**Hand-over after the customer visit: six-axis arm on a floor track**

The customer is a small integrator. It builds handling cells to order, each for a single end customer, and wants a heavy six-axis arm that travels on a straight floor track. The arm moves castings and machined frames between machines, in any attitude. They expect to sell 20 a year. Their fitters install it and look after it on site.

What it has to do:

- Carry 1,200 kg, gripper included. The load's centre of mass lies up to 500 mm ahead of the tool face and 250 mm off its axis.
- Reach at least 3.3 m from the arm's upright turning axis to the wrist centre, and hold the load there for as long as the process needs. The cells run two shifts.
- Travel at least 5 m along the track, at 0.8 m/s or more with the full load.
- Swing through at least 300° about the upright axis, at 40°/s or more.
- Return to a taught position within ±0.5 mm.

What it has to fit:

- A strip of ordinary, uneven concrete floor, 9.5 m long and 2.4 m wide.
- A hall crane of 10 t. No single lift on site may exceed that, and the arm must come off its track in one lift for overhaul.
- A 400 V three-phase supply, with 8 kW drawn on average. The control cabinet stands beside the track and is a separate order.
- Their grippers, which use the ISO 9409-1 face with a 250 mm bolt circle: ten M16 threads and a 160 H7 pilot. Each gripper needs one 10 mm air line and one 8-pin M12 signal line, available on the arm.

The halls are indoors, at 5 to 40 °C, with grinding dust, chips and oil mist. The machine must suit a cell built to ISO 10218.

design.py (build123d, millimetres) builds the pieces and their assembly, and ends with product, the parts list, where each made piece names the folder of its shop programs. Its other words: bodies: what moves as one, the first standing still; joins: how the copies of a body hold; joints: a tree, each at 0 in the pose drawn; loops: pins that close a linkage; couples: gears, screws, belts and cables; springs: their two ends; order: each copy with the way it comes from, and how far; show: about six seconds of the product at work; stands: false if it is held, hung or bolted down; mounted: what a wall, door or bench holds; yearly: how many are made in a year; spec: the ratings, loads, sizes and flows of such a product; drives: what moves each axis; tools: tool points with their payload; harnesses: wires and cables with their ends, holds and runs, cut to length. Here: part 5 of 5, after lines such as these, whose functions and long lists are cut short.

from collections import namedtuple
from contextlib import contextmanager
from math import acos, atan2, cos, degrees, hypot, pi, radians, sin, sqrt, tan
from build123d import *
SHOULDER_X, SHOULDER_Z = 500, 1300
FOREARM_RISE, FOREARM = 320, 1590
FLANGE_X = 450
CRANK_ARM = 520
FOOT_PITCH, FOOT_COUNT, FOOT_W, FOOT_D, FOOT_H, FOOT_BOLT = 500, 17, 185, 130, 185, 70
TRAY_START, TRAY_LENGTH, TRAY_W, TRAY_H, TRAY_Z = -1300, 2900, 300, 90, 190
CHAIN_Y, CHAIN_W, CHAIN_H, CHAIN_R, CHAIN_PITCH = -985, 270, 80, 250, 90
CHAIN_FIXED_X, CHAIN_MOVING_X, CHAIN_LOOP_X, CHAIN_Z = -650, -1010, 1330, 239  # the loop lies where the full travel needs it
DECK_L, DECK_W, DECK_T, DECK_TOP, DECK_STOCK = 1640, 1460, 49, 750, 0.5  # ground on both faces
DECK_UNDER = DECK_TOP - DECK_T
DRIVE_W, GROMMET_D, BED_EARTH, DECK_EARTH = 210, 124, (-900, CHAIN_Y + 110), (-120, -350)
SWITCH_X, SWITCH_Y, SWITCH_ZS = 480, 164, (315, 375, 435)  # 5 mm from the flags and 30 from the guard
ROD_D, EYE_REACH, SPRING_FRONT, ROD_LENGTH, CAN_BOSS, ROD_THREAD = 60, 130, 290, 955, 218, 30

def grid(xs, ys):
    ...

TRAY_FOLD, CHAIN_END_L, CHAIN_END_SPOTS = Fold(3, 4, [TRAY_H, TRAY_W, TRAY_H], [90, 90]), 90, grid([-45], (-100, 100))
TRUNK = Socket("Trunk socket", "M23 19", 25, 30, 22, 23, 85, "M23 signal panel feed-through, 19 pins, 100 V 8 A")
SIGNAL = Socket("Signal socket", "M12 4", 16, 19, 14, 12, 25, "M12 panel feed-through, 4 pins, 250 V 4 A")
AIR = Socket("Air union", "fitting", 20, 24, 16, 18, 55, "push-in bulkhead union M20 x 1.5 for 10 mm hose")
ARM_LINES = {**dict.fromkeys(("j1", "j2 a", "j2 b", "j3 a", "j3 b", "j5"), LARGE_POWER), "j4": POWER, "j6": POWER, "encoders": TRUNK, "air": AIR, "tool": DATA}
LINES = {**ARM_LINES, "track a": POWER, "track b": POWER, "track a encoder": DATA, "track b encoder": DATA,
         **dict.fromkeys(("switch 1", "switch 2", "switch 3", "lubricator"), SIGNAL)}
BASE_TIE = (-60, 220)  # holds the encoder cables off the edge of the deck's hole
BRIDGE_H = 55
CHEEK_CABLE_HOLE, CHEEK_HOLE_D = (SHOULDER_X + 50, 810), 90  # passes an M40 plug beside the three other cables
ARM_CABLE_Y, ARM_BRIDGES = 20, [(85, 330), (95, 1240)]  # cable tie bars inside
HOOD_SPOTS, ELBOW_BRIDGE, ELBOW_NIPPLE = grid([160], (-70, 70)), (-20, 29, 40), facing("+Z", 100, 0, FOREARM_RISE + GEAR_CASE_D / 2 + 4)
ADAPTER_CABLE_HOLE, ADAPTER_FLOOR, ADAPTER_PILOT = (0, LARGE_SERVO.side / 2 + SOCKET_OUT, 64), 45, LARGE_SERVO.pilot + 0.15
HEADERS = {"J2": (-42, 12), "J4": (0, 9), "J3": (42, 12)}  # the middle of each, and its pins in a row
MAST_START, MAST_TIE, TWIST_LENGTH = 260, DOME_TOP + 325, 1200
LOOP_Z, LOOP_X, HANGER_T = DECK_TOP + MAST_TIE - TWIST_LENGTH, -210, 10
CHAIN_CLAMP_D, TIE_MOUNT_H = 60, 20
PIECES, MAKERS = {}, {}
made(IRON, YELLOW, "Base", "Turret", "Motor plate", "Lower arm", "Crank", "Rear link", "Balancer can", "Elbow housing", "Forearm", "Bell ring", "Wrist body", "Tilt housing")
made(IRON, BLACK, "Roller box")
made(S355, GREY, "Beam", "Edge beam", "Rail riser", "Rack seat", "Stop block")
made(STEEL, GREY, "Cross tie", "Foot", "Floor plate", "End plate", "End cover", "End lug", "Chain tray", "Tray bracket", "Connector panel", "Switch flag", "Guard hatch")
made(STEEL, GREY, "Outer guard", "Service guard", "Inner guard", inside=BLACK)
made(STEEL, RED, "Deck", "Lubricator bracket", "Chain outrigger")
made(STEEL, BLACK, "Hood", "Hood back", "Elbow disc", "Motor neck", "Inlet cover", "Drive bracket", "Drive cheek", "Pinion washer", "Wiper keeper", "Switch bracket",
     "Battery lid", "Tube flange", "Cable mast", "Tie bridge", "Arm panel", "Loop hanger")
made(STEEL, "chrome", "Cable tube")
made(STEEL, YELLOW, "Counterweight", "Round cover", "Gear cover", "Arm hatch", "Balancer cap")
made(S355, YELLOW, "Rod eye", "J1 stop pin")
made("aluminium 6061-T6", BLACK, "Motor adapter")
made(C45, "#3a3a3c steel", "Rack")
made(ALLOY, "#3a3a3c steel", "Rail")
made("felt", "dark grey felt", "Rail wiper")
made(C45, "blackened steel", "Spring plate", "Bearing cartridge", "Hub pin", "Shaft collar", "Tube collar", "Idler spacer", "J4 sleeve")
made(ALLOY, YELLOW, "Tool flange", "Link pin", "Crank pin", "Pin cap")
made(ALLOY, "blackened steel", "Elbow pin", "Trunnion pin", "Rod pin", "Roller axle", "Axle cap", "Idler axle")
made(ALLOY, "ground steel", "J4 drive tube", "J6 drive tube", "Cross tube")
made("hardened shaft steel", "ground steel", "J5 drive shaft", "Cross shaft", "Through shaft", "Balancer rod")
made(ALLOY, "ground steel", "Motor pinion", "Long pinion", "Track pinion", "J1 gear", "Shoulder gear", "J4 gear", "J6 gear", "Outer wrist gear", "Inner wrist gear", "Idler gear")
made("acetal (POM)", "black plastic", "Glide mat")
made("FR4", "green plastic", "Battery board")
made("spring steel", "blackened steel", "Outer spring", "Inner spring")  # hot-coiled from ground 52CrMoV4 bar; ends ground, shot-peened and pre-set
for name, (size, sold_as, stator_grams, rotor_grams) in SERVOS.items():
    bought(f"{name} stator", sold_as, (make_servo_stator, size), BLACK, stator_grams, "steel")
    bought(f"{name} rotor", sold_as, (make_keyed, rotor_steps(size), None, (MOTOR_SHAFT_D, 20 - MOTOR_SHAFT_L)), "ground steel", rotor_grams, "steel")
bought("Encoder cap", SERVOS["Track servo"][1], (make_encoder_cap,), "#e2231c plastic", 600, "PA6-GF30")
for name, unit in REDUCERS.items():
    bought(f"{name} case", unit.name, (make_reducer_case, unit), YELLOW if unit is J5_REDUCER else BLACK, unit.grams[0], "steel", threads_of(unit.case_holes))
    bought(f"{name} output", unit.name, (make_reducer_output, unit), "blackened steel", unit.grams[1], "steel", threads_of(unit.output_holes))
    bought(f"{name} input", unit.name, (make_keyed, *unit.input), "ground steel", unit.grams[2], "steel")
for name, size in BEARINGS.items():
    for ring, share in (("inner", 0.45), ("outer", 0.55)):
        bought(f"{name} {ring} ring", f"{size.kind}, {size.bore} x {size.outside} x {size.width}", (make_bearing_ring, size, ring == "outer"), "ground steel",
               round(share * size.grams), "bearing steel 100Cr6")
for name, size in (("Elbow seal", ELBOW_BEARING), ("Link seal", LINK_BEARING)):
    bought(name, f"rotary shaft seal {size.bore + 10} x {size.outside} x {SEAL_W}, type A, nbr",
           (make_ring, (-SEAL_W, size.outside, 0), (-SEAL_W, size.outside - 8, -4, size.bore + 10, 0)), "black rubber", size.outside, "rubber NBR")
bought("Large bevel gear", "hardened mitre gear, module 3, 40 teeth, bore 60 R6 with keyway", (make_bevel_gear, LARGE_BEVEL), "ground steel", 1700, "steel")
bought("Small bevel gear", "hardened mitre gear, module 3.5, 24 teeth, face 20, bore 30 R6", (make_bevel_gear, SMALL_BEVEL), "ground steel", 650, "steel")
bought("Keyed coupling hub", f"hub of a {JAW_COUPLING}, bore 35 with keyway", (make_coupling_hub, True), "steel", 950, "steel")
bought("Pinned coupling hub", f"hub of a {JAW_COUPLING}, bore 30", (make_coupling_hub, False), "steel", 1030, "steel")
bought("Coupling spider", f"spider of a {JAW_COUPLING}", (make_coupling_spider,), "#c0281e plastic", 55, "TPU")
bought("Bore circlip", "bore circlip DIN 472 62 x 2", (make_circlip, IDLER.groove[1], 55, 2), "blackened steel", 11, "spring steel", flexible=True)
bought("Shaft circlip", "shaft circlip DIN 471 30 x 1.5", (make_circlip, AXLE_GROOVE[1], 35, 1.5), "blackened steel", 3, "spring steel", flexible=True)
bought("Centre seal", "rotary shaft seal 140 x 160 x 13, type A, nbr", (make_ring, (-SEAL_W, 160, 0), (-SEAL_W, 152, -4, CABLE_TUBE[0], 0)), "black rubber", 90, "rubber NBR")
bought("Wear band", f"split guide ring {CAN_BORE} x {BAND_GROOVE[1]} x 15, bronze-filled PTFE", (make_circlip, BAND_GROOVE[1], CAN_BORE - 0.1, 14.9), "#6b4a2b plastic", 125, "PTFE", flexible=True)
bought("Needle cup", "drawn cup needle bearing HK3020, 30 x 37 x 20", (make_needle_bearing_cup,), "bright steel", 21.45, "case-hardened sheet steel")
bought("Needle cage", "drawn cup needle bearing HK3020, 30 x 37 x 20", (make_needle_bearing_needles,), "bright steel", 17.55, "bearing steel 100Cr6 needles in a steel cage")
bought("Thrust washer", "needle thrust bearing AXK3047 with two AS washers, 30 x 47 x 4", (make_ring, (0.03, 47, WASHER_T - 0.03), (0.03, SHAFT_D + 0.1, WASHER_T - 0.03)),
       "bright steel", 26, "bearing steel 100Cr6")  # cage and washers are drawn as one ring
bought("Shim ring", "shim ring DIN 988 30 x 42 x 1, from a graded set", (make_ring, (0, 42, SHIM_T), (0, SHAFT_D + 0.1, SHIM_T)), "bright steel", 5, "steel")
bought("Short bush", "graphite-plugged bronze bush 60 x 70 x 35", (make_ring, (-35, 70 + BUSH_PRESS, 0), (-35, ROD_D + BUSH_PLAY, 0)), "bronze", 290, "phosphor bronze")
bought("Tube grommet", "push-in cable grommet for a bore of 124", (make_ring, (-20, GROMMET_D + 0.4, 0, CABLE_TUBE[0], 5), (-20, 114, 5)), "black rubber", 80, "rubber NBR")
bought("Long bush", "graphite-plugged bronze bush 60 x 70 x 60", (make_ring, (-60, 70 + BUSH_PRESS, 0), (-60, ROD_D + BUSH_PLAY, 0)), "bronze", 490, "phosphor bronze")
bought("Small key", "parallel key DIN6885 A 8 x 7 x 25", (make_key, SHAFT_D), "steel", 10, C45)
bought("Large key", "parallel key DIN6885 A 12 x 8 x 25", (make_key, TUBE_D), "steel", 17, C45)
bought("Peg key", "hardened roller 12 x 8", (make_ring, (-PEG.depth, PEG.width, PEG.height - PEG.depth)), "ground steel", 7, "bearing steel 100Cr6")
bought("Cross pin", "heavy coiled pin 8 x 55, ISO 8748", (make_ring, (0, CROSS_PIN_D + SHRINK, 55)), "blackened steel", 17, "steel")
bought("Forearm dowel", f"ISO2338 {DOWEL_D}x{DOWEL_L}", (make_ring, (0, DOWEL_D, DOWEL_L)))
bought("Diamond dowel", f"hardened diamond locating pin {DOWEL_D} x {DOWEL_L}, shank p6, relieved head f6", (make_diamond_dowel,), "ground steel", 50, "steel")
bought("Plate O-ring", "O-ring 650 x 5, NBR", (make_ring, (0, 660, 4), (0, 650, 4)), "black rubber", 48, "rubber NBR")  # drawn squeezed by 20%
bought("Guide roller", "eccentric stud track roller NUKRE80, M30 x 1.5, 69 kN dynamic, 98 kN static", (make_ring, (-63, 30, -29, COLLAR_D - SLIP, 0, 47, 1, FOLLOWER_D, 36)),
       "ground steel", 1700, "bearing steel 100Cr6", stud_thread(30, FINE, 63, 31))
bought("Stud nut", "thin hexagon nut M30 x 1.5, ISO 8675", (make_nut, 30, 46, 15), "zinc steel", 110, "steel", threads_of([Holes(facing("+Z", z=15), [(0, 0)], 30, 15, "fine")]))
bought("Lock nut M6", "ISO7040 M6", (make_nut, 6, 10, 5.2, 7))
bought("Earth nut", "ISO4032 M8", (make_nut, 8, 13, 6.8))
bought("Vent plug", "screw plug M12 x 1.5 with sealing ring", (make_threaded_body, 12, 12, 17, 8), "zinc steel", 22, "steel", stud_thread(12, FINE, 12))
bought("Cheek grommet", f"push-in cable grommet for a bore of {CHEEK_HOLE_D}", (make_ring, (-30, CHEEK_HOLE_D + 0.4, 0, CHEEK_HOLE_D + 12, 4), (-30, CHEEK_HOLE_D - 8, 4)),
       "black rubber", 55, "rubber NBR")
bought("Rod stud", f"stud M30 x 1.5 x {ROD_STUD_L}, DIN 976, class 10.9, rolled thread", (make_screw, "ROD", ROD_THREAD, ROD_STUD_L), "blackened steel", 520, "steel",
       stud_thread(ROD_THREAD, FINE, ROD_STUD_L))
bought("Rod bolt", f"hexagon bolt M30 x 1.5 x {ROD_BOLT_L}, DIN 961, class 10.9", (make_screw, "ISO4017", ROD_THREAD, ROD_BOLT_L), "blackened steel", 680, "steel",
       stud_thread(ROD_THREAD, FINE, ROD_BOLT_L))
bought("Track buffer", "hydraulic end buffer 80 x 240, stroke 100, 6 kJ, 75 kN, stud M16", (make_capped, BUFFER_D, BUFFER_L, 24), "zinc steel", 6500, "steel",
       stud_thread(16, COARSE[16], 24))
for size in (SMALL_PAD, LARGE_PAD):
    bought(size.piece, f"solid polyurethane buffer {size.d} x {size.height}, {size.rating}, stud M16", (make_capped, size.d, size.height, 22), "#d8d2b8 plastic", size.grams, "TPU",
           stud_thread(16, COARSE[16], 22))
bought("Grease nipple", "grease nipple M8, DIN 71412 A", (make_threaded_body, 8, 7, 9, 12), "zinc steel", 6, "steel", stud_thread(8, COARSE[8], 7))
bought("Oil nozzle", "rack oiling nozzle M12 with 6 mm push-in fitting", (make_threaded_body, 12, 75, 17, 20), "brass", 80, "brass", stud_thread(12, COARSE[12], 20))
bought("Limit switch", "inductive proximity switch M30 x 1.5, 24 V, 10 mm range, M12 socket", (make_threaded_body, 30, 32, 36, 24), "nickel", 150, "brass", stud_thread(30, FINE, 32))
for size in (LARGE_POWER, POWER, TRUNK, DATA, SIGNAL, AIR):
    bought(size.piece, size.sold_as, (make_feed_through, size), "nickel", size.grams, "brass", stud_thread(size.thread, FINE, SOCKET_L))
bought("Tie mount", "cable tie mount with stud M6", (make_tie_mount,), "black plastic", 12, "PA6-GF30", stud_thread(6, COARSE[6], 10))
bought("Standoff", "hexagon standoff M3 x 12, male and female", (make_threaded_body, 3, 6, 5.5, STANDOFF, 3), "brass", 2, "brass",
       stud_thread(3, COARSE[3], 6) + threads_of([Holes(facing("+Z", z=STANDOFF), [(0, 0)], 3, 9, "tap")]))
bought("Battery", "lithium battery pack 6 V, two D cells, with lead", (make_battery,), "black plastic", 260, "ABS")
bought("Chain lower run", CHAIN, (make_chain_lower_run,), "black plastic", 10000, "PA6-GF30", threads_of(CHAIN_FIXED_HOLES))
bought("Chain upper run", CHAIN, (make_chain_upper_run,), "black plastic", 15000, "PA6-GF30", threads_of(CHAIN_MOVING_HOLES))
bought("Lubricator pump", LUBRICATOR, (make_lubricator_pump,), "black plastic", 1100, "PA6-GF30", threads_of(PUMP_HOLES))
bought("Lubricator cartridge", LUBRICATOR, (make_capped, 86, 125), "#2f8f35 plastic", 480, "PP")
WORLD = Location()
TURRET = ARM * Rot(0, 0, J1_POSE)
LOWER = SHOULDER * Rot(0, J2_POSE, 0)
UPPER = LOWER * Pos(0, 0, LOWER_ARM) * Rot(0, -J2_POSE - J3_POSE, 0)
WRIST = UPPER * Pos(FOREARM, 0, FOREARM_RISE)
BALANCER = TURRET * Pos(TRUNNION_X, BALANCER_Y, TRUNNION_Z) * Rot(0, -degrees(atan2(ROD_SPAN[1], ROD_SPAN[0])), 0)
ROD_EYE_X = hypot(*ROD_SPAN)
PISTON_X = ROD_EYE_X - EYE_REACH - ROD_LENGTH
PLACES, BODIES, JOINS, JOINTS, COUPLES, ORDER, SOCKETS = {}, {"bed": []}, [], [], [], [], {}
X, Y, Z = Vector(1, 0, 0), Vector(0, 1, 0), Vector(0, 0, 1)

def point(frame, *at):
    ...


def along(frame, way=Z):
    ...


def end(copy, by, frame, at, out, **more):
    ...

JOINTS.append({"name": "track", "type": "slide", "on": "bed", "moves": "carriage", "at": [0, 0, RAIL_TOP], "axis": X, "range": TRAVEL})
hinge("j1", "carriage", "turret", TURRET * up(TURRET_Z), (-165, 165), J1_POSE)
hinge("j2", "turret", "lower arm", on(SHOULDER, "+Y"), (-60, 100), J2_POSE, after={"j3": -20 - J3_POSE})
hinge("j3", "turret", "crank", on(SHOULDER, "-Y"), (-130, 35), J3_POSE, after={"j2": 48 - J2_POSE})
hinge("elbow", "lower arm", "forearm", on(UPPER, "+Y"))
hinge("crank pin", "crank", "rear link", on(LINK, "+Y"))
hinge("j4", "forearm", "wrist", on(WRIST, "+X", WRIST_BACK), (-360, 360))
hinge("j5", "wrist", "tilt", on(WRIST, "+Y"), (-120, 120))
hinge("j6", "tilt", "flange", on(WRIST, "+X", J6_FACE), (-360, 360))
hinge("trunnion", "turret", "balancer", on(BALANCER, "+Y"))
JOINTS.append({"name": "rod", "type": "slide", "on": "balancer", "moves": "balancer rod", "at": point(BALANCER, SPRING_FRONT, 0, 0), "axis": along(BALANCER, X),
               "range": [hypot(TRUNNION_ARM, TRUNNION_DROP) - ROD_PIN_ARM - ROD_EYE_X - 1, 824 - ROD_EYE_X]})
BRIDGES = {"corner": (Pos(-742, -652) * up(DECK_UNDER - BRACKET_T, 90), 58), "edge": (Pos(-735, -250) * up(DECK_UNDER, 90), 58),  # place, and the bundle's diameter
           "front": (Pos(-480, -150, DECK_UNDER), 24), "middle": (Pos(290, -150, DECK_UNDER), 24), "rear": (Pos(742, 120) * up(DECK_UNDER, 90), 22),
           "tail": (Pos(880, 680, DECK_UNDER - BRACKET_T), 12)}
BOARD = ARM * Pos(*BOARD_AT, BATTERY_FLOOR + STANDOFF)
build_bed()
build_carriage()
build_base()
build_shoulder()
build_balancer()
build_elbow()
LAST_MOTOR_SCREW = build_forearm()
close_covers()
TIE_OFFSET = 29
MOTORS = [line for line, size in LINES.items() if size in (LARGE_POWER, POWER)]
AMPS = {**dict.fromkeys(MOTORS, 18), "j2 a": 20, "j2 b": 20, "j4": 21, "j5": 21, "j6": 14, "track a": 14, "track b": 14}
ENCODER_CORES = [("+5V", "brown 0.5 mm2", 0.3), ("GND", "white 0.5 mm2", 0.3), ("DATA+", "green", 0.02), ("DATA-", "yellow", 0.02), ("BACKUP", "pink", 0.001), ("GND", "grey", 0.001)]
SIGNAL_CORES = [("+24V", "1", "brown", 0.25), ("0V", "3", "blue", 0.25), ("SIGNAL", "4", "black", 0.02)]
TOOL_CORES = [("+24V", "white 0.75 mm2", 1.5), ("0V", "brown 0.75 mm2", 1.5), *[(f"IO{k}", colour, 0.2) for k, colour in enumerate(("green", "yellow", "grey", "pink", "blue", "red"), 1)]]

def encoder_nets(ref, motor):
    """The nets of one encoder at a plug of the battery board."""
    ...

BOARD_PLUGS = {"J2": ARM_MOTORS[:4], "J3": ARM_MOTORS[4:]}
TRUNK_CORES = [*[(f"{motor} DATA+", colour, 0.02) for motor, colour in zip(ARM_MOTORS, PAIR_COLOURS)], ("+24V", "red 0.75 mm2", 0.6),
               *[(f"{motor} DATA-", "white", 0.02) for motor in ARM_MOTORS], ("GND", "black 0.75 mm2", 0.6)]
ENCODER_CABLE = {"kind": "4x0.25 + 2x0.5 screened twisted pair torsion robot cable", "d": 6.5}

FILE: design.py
def cable(line, first, second):
    """The cable or hose of a line between two ends, pin to pin."""
    size, ends = LINES[line], {"from": first, "to": second}
    if size is AIR:
        return {"kind": "PU hose 10x6.5", "d": 10, **ends}
    if size is SIGNAL:
        return {"kind": "3x0.34 screened robot cable", "d": 5, **ends, "cores": [[f"{line} {net}", pin, pin, colour, amps] for net, pin, colour, amps in SIGNAL_CORES]}
    if line in MOTORS:
        amps, (mm2, d) = AMPS[line], (6, 14) if AMPS[line] > 14 else (4, 12)
        kind = {"kind": f"4x{mm2} + 2x1 screened torsion robot cable", "d": d}
        cores = [("U", "black", amps), ("V", "brown", amps), ("PE", "green-yellow", 0), ("BRAKE+", "red 1 mm2", 1.5), ("BRAKE-", "blue 1 mm2", 1.5), ("W", "grey", amps)]
    elif size is TRUNK:
        kind, cores = {"kind": "16x0.25 + 2x0.75 screened twisted pair robot cable", "d": 10}, TRUNK_CORES
    else:
        kind, cores = ({"kind": "6x0.25 + 2x0.75 screened torsion robot cable", "d": 7}, TOOL_CORES) if line == "tool" else (ENCODER_CABLE, ENCODER_CORES)
    return {**kind, **ends, "cores": [[net if size is TRUNK else f"{line} {net}", str(pin), str(pin), *rest] for pin, (net, *rest) in enumerate(cores, 1)]}


def oil_ends(k, x):
    return {f"oil outlet {k}": end("Lubricator pump-1", "fitting", PLACES["Lubricator pump"][0], (x, -8, 0), -Z),
            f"oil nozzle {k}": end(f"Oil nozzle-{k}", "fitting", PLACES["Oil nozzle"][k - 1], (0, 0, 20), Z)}


def oil_hose(k):
    return {"kind": "PU hose 6x4", "d": 6, "from": f"oil outlet {k}", "to": f"oil nozzle {k}"}


def tie(copy, frame, at, way):
    return {"tie": copy, "at": point(frame, *at), "along": along(frame, way)}


def braided(*via):
    return {"via": via, "cover": "braid"}


def fanned(line):
    """From a plug behind the tray's panel, in an S, to the chain's strain relief."""
    span = Vector(MAIN_HOLDS["chain fixed"]["at"]) - Vector(ENDS[f"{line} inlet"]["at"])
    ahead = span.X - {"M40": 90, "M23": 64, "M12": 40}.get(LINES[line].plug[:3], 0)
    return [f"{line} inlet", round(ahead + (span.Y ** 2 + span.Z ** 2) / 700 + 3), "chain fixed"]


def to_motor(hold, motor, lengths, *points):
    """A motor's power cable and its encoder cable take the same way."""
    return [[hold, length, *points, name] for length, name in zip(lengths, (motor, f"{motor} encoder"))]


def ends_of(cables):
    return {name: ENDS[name] for one in cables for name in (one["from"], one["to"])}


ENDS = {**SOCKETS, **oil_ends(1, -20), "lubricator": end("Lubricator pump-1", SIGNAL.plug, PLACES["Lubricator pump"][0], (0, -30, 0), -Z),
        **{f"switch {k}": end(f"Limit switch-{k}", SIGNAL.plug, place, (0, 0, 24), Z, keyed="label") for k, place in enumerate(PLACES["Limit switch"], 1)},
        **{ref: {"board": "Battery board-1", "ref": ref, "keyed": "label"} for ref in (*BOARD_PLUGS, "J4")}}
for motor, plug in grid(("j4", "j5", "j6"), ("", " encoder")):
    ENDS[motor + plug]["after"] = LAST_MOTOR_SCREW
for plug in ("j4", "j4 arm", "j4 outlet", "j4 inlet"):
    ENDS[plug]["mm2"] = 6  # the largest crimp contact of the M23 power range

# ---- From the tray through the chain to the carriage
MAIN_CABLES = [cable(line, f"{line} inlet", f"{line} outlet" if line in ARM_LINES else line) for line in LINES] + [oil_hose(1)]
EARTHS = {"bed earth": end("Hexagon bolt M8x16-1", "ring M8", WORLD, (*BED_EARTH, TRAY_Z + TRAY_FOLD.t), X, row=Z),
          "deck earth": end("Hexagon bolt M8x16-2", "ring M8", WORLD, (*DECK_EARTH, DECK_UNDER), -X, row=-Z)}
MAIN_HOLDS = {"chain fixed": {"by": "Chain lower run-1", "at": [CHAIN_FIXED_X - CHAIN_END_L / 2, CHAIN_Y, CHAIN_Z], "along": X},
              "chain moving": {"by": "Chain upper run-1", "at": [CHAIN_MOVING_X - CHAIN_END_L / 2, CHAIN_Y, CHAIN_Z + 2 * CHAIN_R], "along": X},
              **{name: tie(f"Tie bridge-{k}", place, (0, 0, -BRIDGE_H - bundle / 2), X) for k, (name, (place, bundle)) in enumerate(BRIDGES.items(), 1)}}
MAIN_RUNS = [*map(fanned, LINES), ["bed earth", 245, "chain fixed"],
             {"via": ["chain fixed", round(2 * CHAIN_LOOP_X - CHAIN_FIXED_X - CHAIN_MOVING_X + CHAIN_END_L + pi * CHAIN_R), "chain moving"], "chain": True},
             braided("chain moving", 880, [-1205, -900, 700], [-1090, -800, 625], [-840, -810, 610], "corner", 410, "edge", 315, "front", 785, "middle", 600, "rear",
                     675, [742, 330, 620], [745, 580, 620], "tail"),
             *[["edge", length, f"{line} outlet"] for line, length in zip(ARM_LINES, (400, 340, 275, 400, 335, 270, 490, 380, 305, 440, 375))],
             *to_motor("edge", "track a", (580, 620), [-850, -130, 620], [-990, -240, 700]), *to_motor("rear", "track b", (500, 530), [820, 260, 625], [960, 305, 710]),
             ["front", 435, "deck earth"], ["front", 845, [-800, -170, 540], [-1090, -300, 560], "oil nozzle 1"],
             *[["middle", 597 - 52 * k, [SWITCH_X - 30, -70, z + 70], f"switch {k}"] for k, z in enumerate(SWITCH_ZS, 1)],
             ["tail", 215, "lubricator"], ["tail", 195, "oil outlet 1"]]

# ---- From the panel under the deck through the arm
ARM_CABLES = [cable(line, f"{line} arm", {"encoders": "J4", "air": "air socket", "tool": "tool socket"}.get(line, line)) for line in ARM_LINES]
ARM_CABLES += [{**ENCODER_CABLE, "from": ref, "to": f"{motor} encoder",
                "cores": [[net, str(k * len(ENCODER_CORES) + pin), str(pin), *core[1:]] for pin, (net, core) in enumerate(zip(encoder_nets(ref, motor), ENCODER_CORES), 1)]}
               for ref, motors in BOARD_PLUGS.items() for k, motor in enumerate(motors)]
ARM_HOLDS = {"loop": tie("Loop hanger-1", WORLD, (LOOP_X, 0, LOOP_Z), Z), "axis": tie("Loop hanger-1", WORLD, (0, 0, LOOP_Z), Z),
             "base": tie("Tie mount-1", WORLD, (*BASE_TIE, DECK_TOP + TIE_MOUNT_H + 13), Y),
             "base fork": {"at": [-100, 110, 680], "along": Z},
             "mast": tie("Cable mast-1", TURRET, (0, 0, MAST_TIE), Z), "elbow": tie("Elbow housing-1", UPPER, Vector(ELBOW_BRIDGE) - Y * TIE_OFFSET, Z),
             **{name: tie("Lower arm-1", LOWER, (x - TIE_OFFSET, ARM_CABLE_Y, z), Z) for name, (x, z) in zip(("arm foot", "arm head"), ARM_BRIDGES)},
             **{f"{joint} fork": {"at": point(TURRET, CHEEK_CABLE_HOLE[0], s * 590, CHEEK_CABLE_HOLE[1]), "along": along(TURRET, Y * s)} for joint, s in (("j2", 1), ("j3", -1))}}
ARM_RUNS = [*[[f"{line} arm", length, "base fork" if line == "encoders" else "loop"] for line, length in zip(ARM_LINES, (465, 455, 460, 410, 395, 400, 380, 365, 410, 400, 360))],
            braided("loop", 435, "base fork", 175, "base"),
            *[braided("base", 515, point(BOARD, x * 0.7, 100, 16), point(BOARD, x, 15, 60), ref) for ref, (x, _) in HEADERS.items()],
            braided("loop", 340, [LOOP_X / 2, 0, LOOP_Z + LOOP_X / 2], "axis", TWIST_LENGTH + 6, "mast"),
            *to_motor("mast", "j1", (970, 1030), point(TURRET, 120, 20, 880), point(TURRET, 330, 110, 700), point(TURRET, 250, 190, 500)),
            braided("mast", 1200, point(TURRET, 200, ARM_CABLE_Y, 920), point(TURRET, 480, ARM_CABLE_Y, 1080), point(LOWER, 20, ARM_CABLE_Y, 60), "arm foot", 920, "arm head",
                    566, point(LOWER, -70, ARM_CABLE_Y, 1520), "elbow"),
            *to_motor("elbow", "j4", (480, 520)), *to_motor("elbow", "j6", (455, 425)), ["elbow", 415, "air socket"], ["elbow", 355, "tool socket"],
            *to_motor("elbow", "j5", (700, 760), *[point(UPPER, x, 0, FOREARM_RISE - ADAPTER_CABLE_HOLE[1]) for x in (-280, -450)])]
for joint, s in (("j2", 1), ("j3", -1)):
    ARM_RUNS.append(braided("mast", 1040, point(TURRET, 150, s * 20, 860), point(TURRET, 430, s * 150, 770), point(TURRET, 540, s * 440, CHEEK_CABLE_HOLE[1]), f"{joint} fork"))
    for letter, x in zip("ab", (s * 100, -s * 100)):
        ARM_RUNS += to_motor(f"{joint} fork", f"{joint} {letter}", (485, 535) if x > 0 else (528, 578), point(TURRET, SHOULDER_X + x, s * 730, 1000))

HARNESSES = [{"name": "Main harness", "after": "End cover-2", "ends": {**ends_of(MAIN_CABLES), **EARTHS}, "holds": MAIN_HOLDS, "runs": MAIN_RUNS, "cables": MAIN_CABLES,
              "wires": [["PE", "bed earth.1", "deck earth.1", "10 mm2 green-yellow flex"]]},
             {"name": "Arm harness", "after": "Elbow disc-2", "ends": ends_of(ARM_CABLES), "holds": ARM_HOLDS, "runs": ARM_RUNS, "cables": ARM_CABLES},
             {"name": "Short oil line", "ends": oil_ends(2, 20), "runs": [["oil outlet 2", 525, [1130, 600, 570], [1130, 450, 570], "oil nozzle 2"]], "cables": [oil_hose(2)]},
             {"name": "Battery lead", "after": "Elbow disc-2", "runs": [["battery", 80, "board"]],
              "ends": {"battery": end("Battery-1", "lead", PLACES["Battery"][0], (34, -22, 28), X), "board": {"board": "Battery board-1", "ref": "BT1"}},
              "wires": [["+6V", "battery.1", "board.1", "AWG24 red", 0.01], ["GND", "battery.2", "board.2", "AWG24 black", 0.01]]}]

def placed(name):
    maker, *sizes = MAKERS[name]
    shape = maker(*sizes)
    return [place * shape for place in PLACES[name]]


if __name__ == "__main__":
    assembly = Compound(children=[
        *placed("Floor plate"),  # Floor plate
        *placed("Beam"),  # Beam
        *placed("Edge beam"),  # Edge beam
        *placed("Cross tie"),  # Cross tie
        *placed("Foot"),  # Foot
        *placed("End lug"),  # End lug
        *placed("Rail riser"),  # Rail riser
        *placed("Rack seat"),  # Rack seat
        *placed("Outer guard"),  # Outer guard
        *placed("Inner guard"),  # Inner guard
        *placed("Service guard"),  # Service guard
        *placed("Switch flag"),  # Switch flag
        *placed("Tray bracket"),  # Tray bracket
        *placed("Chain tray"),  # Chain tray
        *placed("Connector panel"),  # Connector panel
        *placed("Hexagon bolt M16x30"),  # Hexagon bolt M16x30
        *placed("Hexagon bolt M24x35"),  # Hexagon bolt M24x35
        *placed("Rack"),  # Rack
        *placed("Cap screw M16x80"),  # Cap screw M16x80
        *placed("Rail"),  # Rail
        *placed("Cap screw M20x80"),  # Cap screw M20x80
        *placed("Glide mat"),  # Glide mat
        *placed("Countersunk screw M6x20"),  # Countersunk screw M6x20
        *placed("Lock nut M6"),  # Lock nut M6
        *placed("Hexagon bolt M8x16"),  # Hexagon bolt M8x16
        *placed("Earth nut"),  # Earth nut
        *placed("Large power socket"),  # Large power socket
        *placed("Power socket"),  # Power socket
        *placed("Trunk socket"),  # Trunk socket
        *placed("Air union"),  # Air union
        *placed("Data socket"),  # Data socket
        *placed("Signal socket"),  # Signal socket
        *placed("Chain lower run"),  # Chain lower run
        *placed("Cap screw M8x20"),  # Cap screw M8x20
        *placed("Deck"),  # Deck
        *placed("Chain outrigger"),  # Chain outrigger
        *placed("Lubricator bracket"),  # Lubricator bracket
        *placed("Tie bridge"),  # Tie bridge
        *placed("Arm panel"),  # Arm panel
        *placed("Loop hanger"),  # Loop hanger
        *placed("Tie mount"),  # Tie mount
        *placed("Roller box"),  # Roller box
        *placed("Guide roller"),  # Guide roller
        *placed("Stud nut"),  # Stud nut
        *placed("Track roller outer ring"),  # Track roller outer ring
        *placed("Track roller inner ring"),  # Track roller inner ring
        *placed("Roller axle"),  # Roller axle
        *placed("Axle cap"),  # Axle cap
        *placed("Cap screw M16x40"),  # Cap screw M16x40
        *placed("Cap screw M20x60"),  # Cap screw M20x60
        *placed("Rail wiper"),  # Rail wiper
        *placed("Wiper keeper"),  # Wiper keeper
        *placed("Button screw M6x20"),  # Button screw M6x20
        *placed("Drive bracket"),  # Drive bracket
        *placed("Drive cheek"),  # Drive cheek
        *placed("Tube grommet"),  # Tube grommet
        *placed("Cap screw M12x35"),  # Cap screw M12x35
        *placed("Switch bracket"),  # Switch bracket
        *placed("Cap screw M12x30"),  # Cap screw M12x30
        *placed("Limit switch"),  # Limit switch
        *placed("Lubricator pump"),  # Lubricator pump
        *placed("Lubricator cartridge"),  # Lubricator cartridge
        *placed("Guard hatch"),  # Guard hatch
        *placed("Button screw M6x8"),  # Button screw M6x8
        *placed("Track gearbox case"),  # Track gearbox case
        *placed("Track gearbox output"),  # Track gearbox output
        *placed("Track gearbox input"),  # Track gearbox input
        *placed("Track pinion"),  # Track pinion
        *placed("Pinion washer"),  # Pinion washer
        *placed("Cap screw M12x25"),  # Cap screw M12x25
        *placed("Set screw M12x16"),  # Set screw M12x16
        *placed("Track servo stator"),  # Track servo stator
        *placed("Track servo rotor"),  # Track servo rotor
        *placed("Encoder cap"),  # Encoder cap
        *placed("Cap screw M12x40"),  # Cap screw M12x40
        *placed("Oil nozzle"),  # Oil nozzle
        *placed("Chain upper run"),  # Chain upper run
        *placed("Stop block"),  # Stop block
        *placed("Track buffer"),  # Track buffer
        *placed("End plate"),  # End plate
        *placed("End cover"),  # End cover
        *placed("Button screw M6x12"),  # Button screw M6x12
        *placed("Base"),  # Base
        *placed("J1 stop pin"),  # J1 stop pin
        *placed("Hexagon bolt M24x80"),  # Hexagon bolt M24x80
        *placed("Standoff"),  # Standoff
        *placed("Battery board"),  # Battery board
        *placed("Cap screw M3x8"),  # Cap screw M3x8
        *placed("Battery"),  # Battery
        *placed("J1 reducer case"),  # J1 reducer case
        *placed("J1 reducer output"),  # J1 reducer output
        *placed("J1 reducer input"),  # J1 reducer input
        *placed("Diamond dowel"),  # Diamond dowel
        *placed("J1 gear"),  # J1 gear
        *placed("Centre seal"),  # Centre seal
        *placed("Turret"),  # Turret
        *placed("Cap screw M20x70"),  # Cap screw M20x70
        *placed("Cable tube"),  # Cable tube
        *placed("Tube flange"),  # Tube flange
        *placed("Large servo stator"),  # Large servo stator
        *placed("Large servo rotor"),  # Large servo rotor
        *placed("Motor pinion"),  # Motor pinion
        *placed("Cable mast"),  # Cable mast
        *placed("Grease nipple"),  # Grease nipple
        *placed("Vent plug"),  # Vent plug
        *placed("Shoulder buffer"),  # Shoulder buffer
        *placed("Large buffer"),  # Large buffer
        *placed("Crank"),  # Crank
        *placed("Crank pin"),  # Crank pin
        *placed("Rear link"),  # Rear link
        *placed("Link bearing outer ring"),  # Link bearing outer ring
        *placed("Link bearing inner ring"),  # Link bearing inner ring
        *placed("Link seal"),  # Link seal
        *placed("Pin cap"),  # Pin cap
        *placed("Countersunk screw M12x35"),  # Countersunk screw M12x35
        *placed("Hub pin"),  # Hub pin
        *placed("Lower arm"),  # Lower arm
        *placed("Hub bearing outer ring"),  # Hub bearing outer ring
        *placed("Hub bearing inner ring"),  # Hub bearing inner ring
        *placed("Shoulder reducer case"),  # Shoulder reducer case
        *placed("Shoulder reducer output"),  # Shoulder reducer output
        *placed("Shoulder reducer input"),  # Shoulder reducer input
        *placed("Cap screw M20x180"),  # Cap screw M20x180
        *placed("Shoulder gear"),  # Shoulder gear
        *placed("Plate O-ring"),  # Plate O-ring
        *placed("Motor plate"),  # Motor plate
        *placed("Cap screw M20x90"),  # Cap screw M20x90
        *placed("Cheek grommet"),  # Cheek grommet
        *placed("Balancer can"),  # Balancer can
        *placed("Long bush"),  # Long bush
        *placed("Short bush"),  # Short bush
        *placed("Outer spring"),  # Outer spring
        *placed("Inner spring"),  # Inner spring
        *placed("Spring plate"),  # Spring plate
        *placed("Wear band"),  # Wear band
        *placed("Rod eye"),  # Rod eye
        *placed("Rod stud"),  # Rod stud
        *placed("Balancer rod"),  # Balancer rod
        *placed("Rod bolt"),  # Rod bolt
        *placed("Balancer cap"),  # Balancer cap
        *placed("Trunnion pin"),  # Trunnion pin
        *placed("Countersunk screw M10x30"),  # Countersunk screw M10x30
        *placed("Rod pin"),  # Rod pin
        *placed("Counterweight"),  # Counterweight
        *placed("Elbow housing"),  # Elbow housing
        *placed("Elbow bearing outer ring"),  # Elbow bearing outer ring
        *placed("Elbow bearing inner ring"),  # Elbow bearing inner ring
        *placed("Elbow seal"),  # Elbow seal
        *placed("Motor neck"),  # Motor neck
        *placed("Cap screw M8x50"),  # Cap screw M8x50
        *placed("Forearm dowel"),  # Forearm dowel
        *placed("Elbow pin"),  # Elbow pin
        *placed("Cap screw M16x45"),  # Cap screw M16x45
        *placed("Link pin"),  # Link pin
        *placed("Elbow disc"),  # Elbow disc
        *placed("Wrist body"),  # Wrist body
        *placed("Tilt housing"),  # Tilt housing
        *placed("Tilt bearing outer ring"),  # Tilt bearing outer ring
        *placed("Tilt bearing inner ring"),  # Tilt bearing inner ring
        *placed("J6 reducer case"),  # J6 reducer case
        *placed("J6 reducer output"),  # J6 reducer output
        *placed("J6 reducer input"),  # J6 reducer input
        *placed("Large bevel gear"),  # Large bevel gear
        *placed("Cap screw M12x45"),  # Cap screw M12x45
        *placed("Tool flange"),  # Tool flange
        *placed("J5 reducer case"),  # J5 reducer case
        *placed("J5 reducer output"),  # J5 reducer output
        *placed("J5 reducer input"),  # J5 reducer input
        *placed("Cap screw M12x120"),  # Cap screw M12x120
        *placed("Bearing cartridge"),  # Bearing cartridge
        *placed("Cross bearing outer ring"),  # Cross bearing outer ring
        *placed("Cross bearing inner ring"),  # Cross bearing inner ring
        *placed("Cross tube"),  # Cross tube
        *placed("Tube collar"),  # Tube collar
        *placed("Large key"),  # Large key
        *placed("Needle cup"),  # Needle cup
        *placed("Needle cage"),  # Needle cage
        *placed("Through shaft"),  # Through shaft
        *placed("Thrust washer"),  # Thrust washer
        *placed("Shaft collar"),  # Shaft collar
        *placed("Cross pin"),  # Cross pin
        *placed("Small key"),  # Small key
        *placed("Cross shaft"),  # Cross shaft
        *placed("Small bevel gear"),  # Small bevel gear
        *placed("Cap screw M8x25"),  # Cap screw M8x25
        *placed("Idler axle"),  # Idler axle
        *placed("Outer wrist gear"),  # Outer wrist gear
        *placed("Idler gear"),  # Idler gear
        *placed("Idler bearing outer ring"),  # Idler bearing outer ring
        *placed("Idler bearing inner ring"),  # Idler bearing inner ring
        *placed("Bore circlip"),  # Bore circlip
        *placed("Idler spacer"),  # Idler spacer
        *placed("Inner wrist gear"),  # Inner wrist gear
        *placed("Shaft circlip"),  # Shaft circlip
        *placed("Round cover"),  # Round cover
        *placed("Countersunk screw M8x25"),  # Countersunk screw M8x25
        *placed("Gear cover"),  # Gear cover
        *placed("J6 drive tube"),  # J6 drive tube
        *placed("Peg key"),  # Peg key
        *placed("J5 drive shaft"),  # J5 drive shaft
        *placed("Shim ring"),  # Shim ring
        *placed("J4 reducer case"),  # J4 reducer case
        *placed("J4 reducer output"),  # J4 reducer output
        *placed("J4 reducer input"),  # J4 reducer input
        *placed("Bell ring"),  # Bell ring
        *placed("Cap screw M16x110"),  # Cap screw M16x110
        *placed("J4 drive tube"),  # J4 drive tube
        *placed("J4 sleeve"),  # J4 sleeve
        *placed("J4 bearing outer ring"),  # J4 bearing outer ring
        *placed("J4 bearing inner ring"),  # J4 bearing inner ring
        *placed("Forearm"),  # Forearm
        *placed("Countersunk screw M12x80"),  # Countersunk screw M12x80
        *placed("J4 gear"),  # J4 gear
        *placed("J6 gear"),  # J6 gear
        *placed("J6 bearing outer ring"),  # J6 bearing outer ring
        *placed("J6 bearing inner ring"),  # J6 bearing inner ring
        *placed("Pinned coupling hub"),  # Pinned coupling hub
        *placed("Coupling spider"),  # Coupling spider
        *placed("Cap screw M16x60"),  # Cap screw M16x60
        *placed("Wrist servo stator"),  # Wrist servo stator
        *placed("Wrist servo rotor"),  # Wrist servo rotor
        *placed("Long pinion"),  # Long pinion
        *placed("Motor adapter"),  # Motor adapter
        *placed("J5 gearhead case"),  # J5 gearhead case
        *placed("J5 gearhead output"),  # J5 gearhead output
        *placed("J5 gearhead input"),  # J5 gearhead input
        *placed("Keyed coupling hub"),  # Keyed coupling hub
        *placed("Cap screw M8x80"),  # Cap screw M8x80
        *placed("Hood"),  # Hood
        *placed("Hood back"),  # Hood back
        *placed("Cap screw M8x100"),  # Cap screw M8x100
        *placed("Arm hatch"),  # Arm hatch
        *placed("Battery lid"),  # Battery lid
        *placed("Inlet cover"),  # Inlet cover
        *placed("Button screw M6x16"),  # Button screw M6x16
    ])


def drive(joint, servo_name, copy, rated, peak, speed, **more):
    return {"joint": joint, "by": [f"{servo_name} stator-{copy}", f"{servo_name} rotor-{copy}"], "rated": rated, "peak": peak, "speed": speed, "brake": True, **more}


product = {
    "name": "Six-axis 1,200 kg arm on a rack-and-pinion floor track",
    "yearly": 20,
    "pieces": PIECES,
    "bodies": BODIES,
    "joins": JOINS,
    "joints": JOINTS,
    "couples": COUPLES,
    "loops": [{"between": ["rear link", "forearm"], "at": point(UPPER, -CRANK_ARM, 0, 0), "axis": along(UPPER, Y)},
              {"between": ["balancer rod", "lower arm"], "at": point(BALANCER, ROD_EYE_X, 0, 0), "axis": along(LOWER, Y)}],
    "springs": [{"copy": copy, "from": ["balancer", point(BALANCER, SPRING_FRONT, 0, 0)], "to": ["balancer rod", point(BALANCER, PISTON_X, 0, 0)]}
                for copy in ("Outer spring-1", "Inner spring-1")],
    # Rated: motors x torque x ratio x 0.85, or the reducer's rating if that is less.
    # The track, J2 and J3 each have two motors, of which one is named; the J6 motor turns with J4 as well as with J5
    # The rear link carries the forearm's moment to J3, so J2 holds 66 kN m at most, of which the balancer takes 21.
    "drives": [drive("track", "Track servo", 1, 15800, 36000, 1000), drive("j1", "Large servo", 1, 22000, 55000, 45),
               drive("j2", "Large servo", 2, 66000, 165000, 30), drive("j3", "Large servo", 4, 66000, 165000, 30),
               drive("j4", "Wrist servo", 1, 15000, 37000, 50), drive("j5", "Large servo", 6, 15000, 37000, 50, **{"with": "j4"}),
               drive("j6", "Wrist servo", 2, 5000, 12500, 70, **{"with": "j5"})],
    "tools": [{"on": "Tool flange-1", "at": point(WRIST, FLANGE_X, 0, 0), "payload_kg": 1200}],
    "harnesses": HARNESSES,
    "order": ORDER,  # screws get thread locker, grease chambers liquid gasket, and taper bearings shims to suit
    "show": [{"move": {"j1": 75, "j2": 45, "j3": -25, "j5": 64}, "seconds": 1.6},
             {"move": {"j2": 15, "j3": 0, "j5": 89, "j6": 90}, "seconds": 1},
             {"move": {"track": 2100, "j1": -95, "j6": -90}, "seconds": 2},
             {"move": {"j2": 40, "j3": -15, "j4": 90, "j5": -40}, "seconds": 1.2},
             {"move": {"track": 0, "j1": 0, "j2": 0, "j3": 0, "j4": 0, "j5": 0, "j6": 0}, "seconds": 2}],
    "stands": False,  # each floor plate is levelled on grout and held by four anchors
    "mounted": [f"Floor plate-{k + 1}" for k in range(4 * FOOT_COUNT)],
    # The arm weighs 8,600 kg; the 9,500 kg of track and carriage are an estimate.
    "spec": {"grams": 18100000, "volts": 400, "watts": 8000},
}
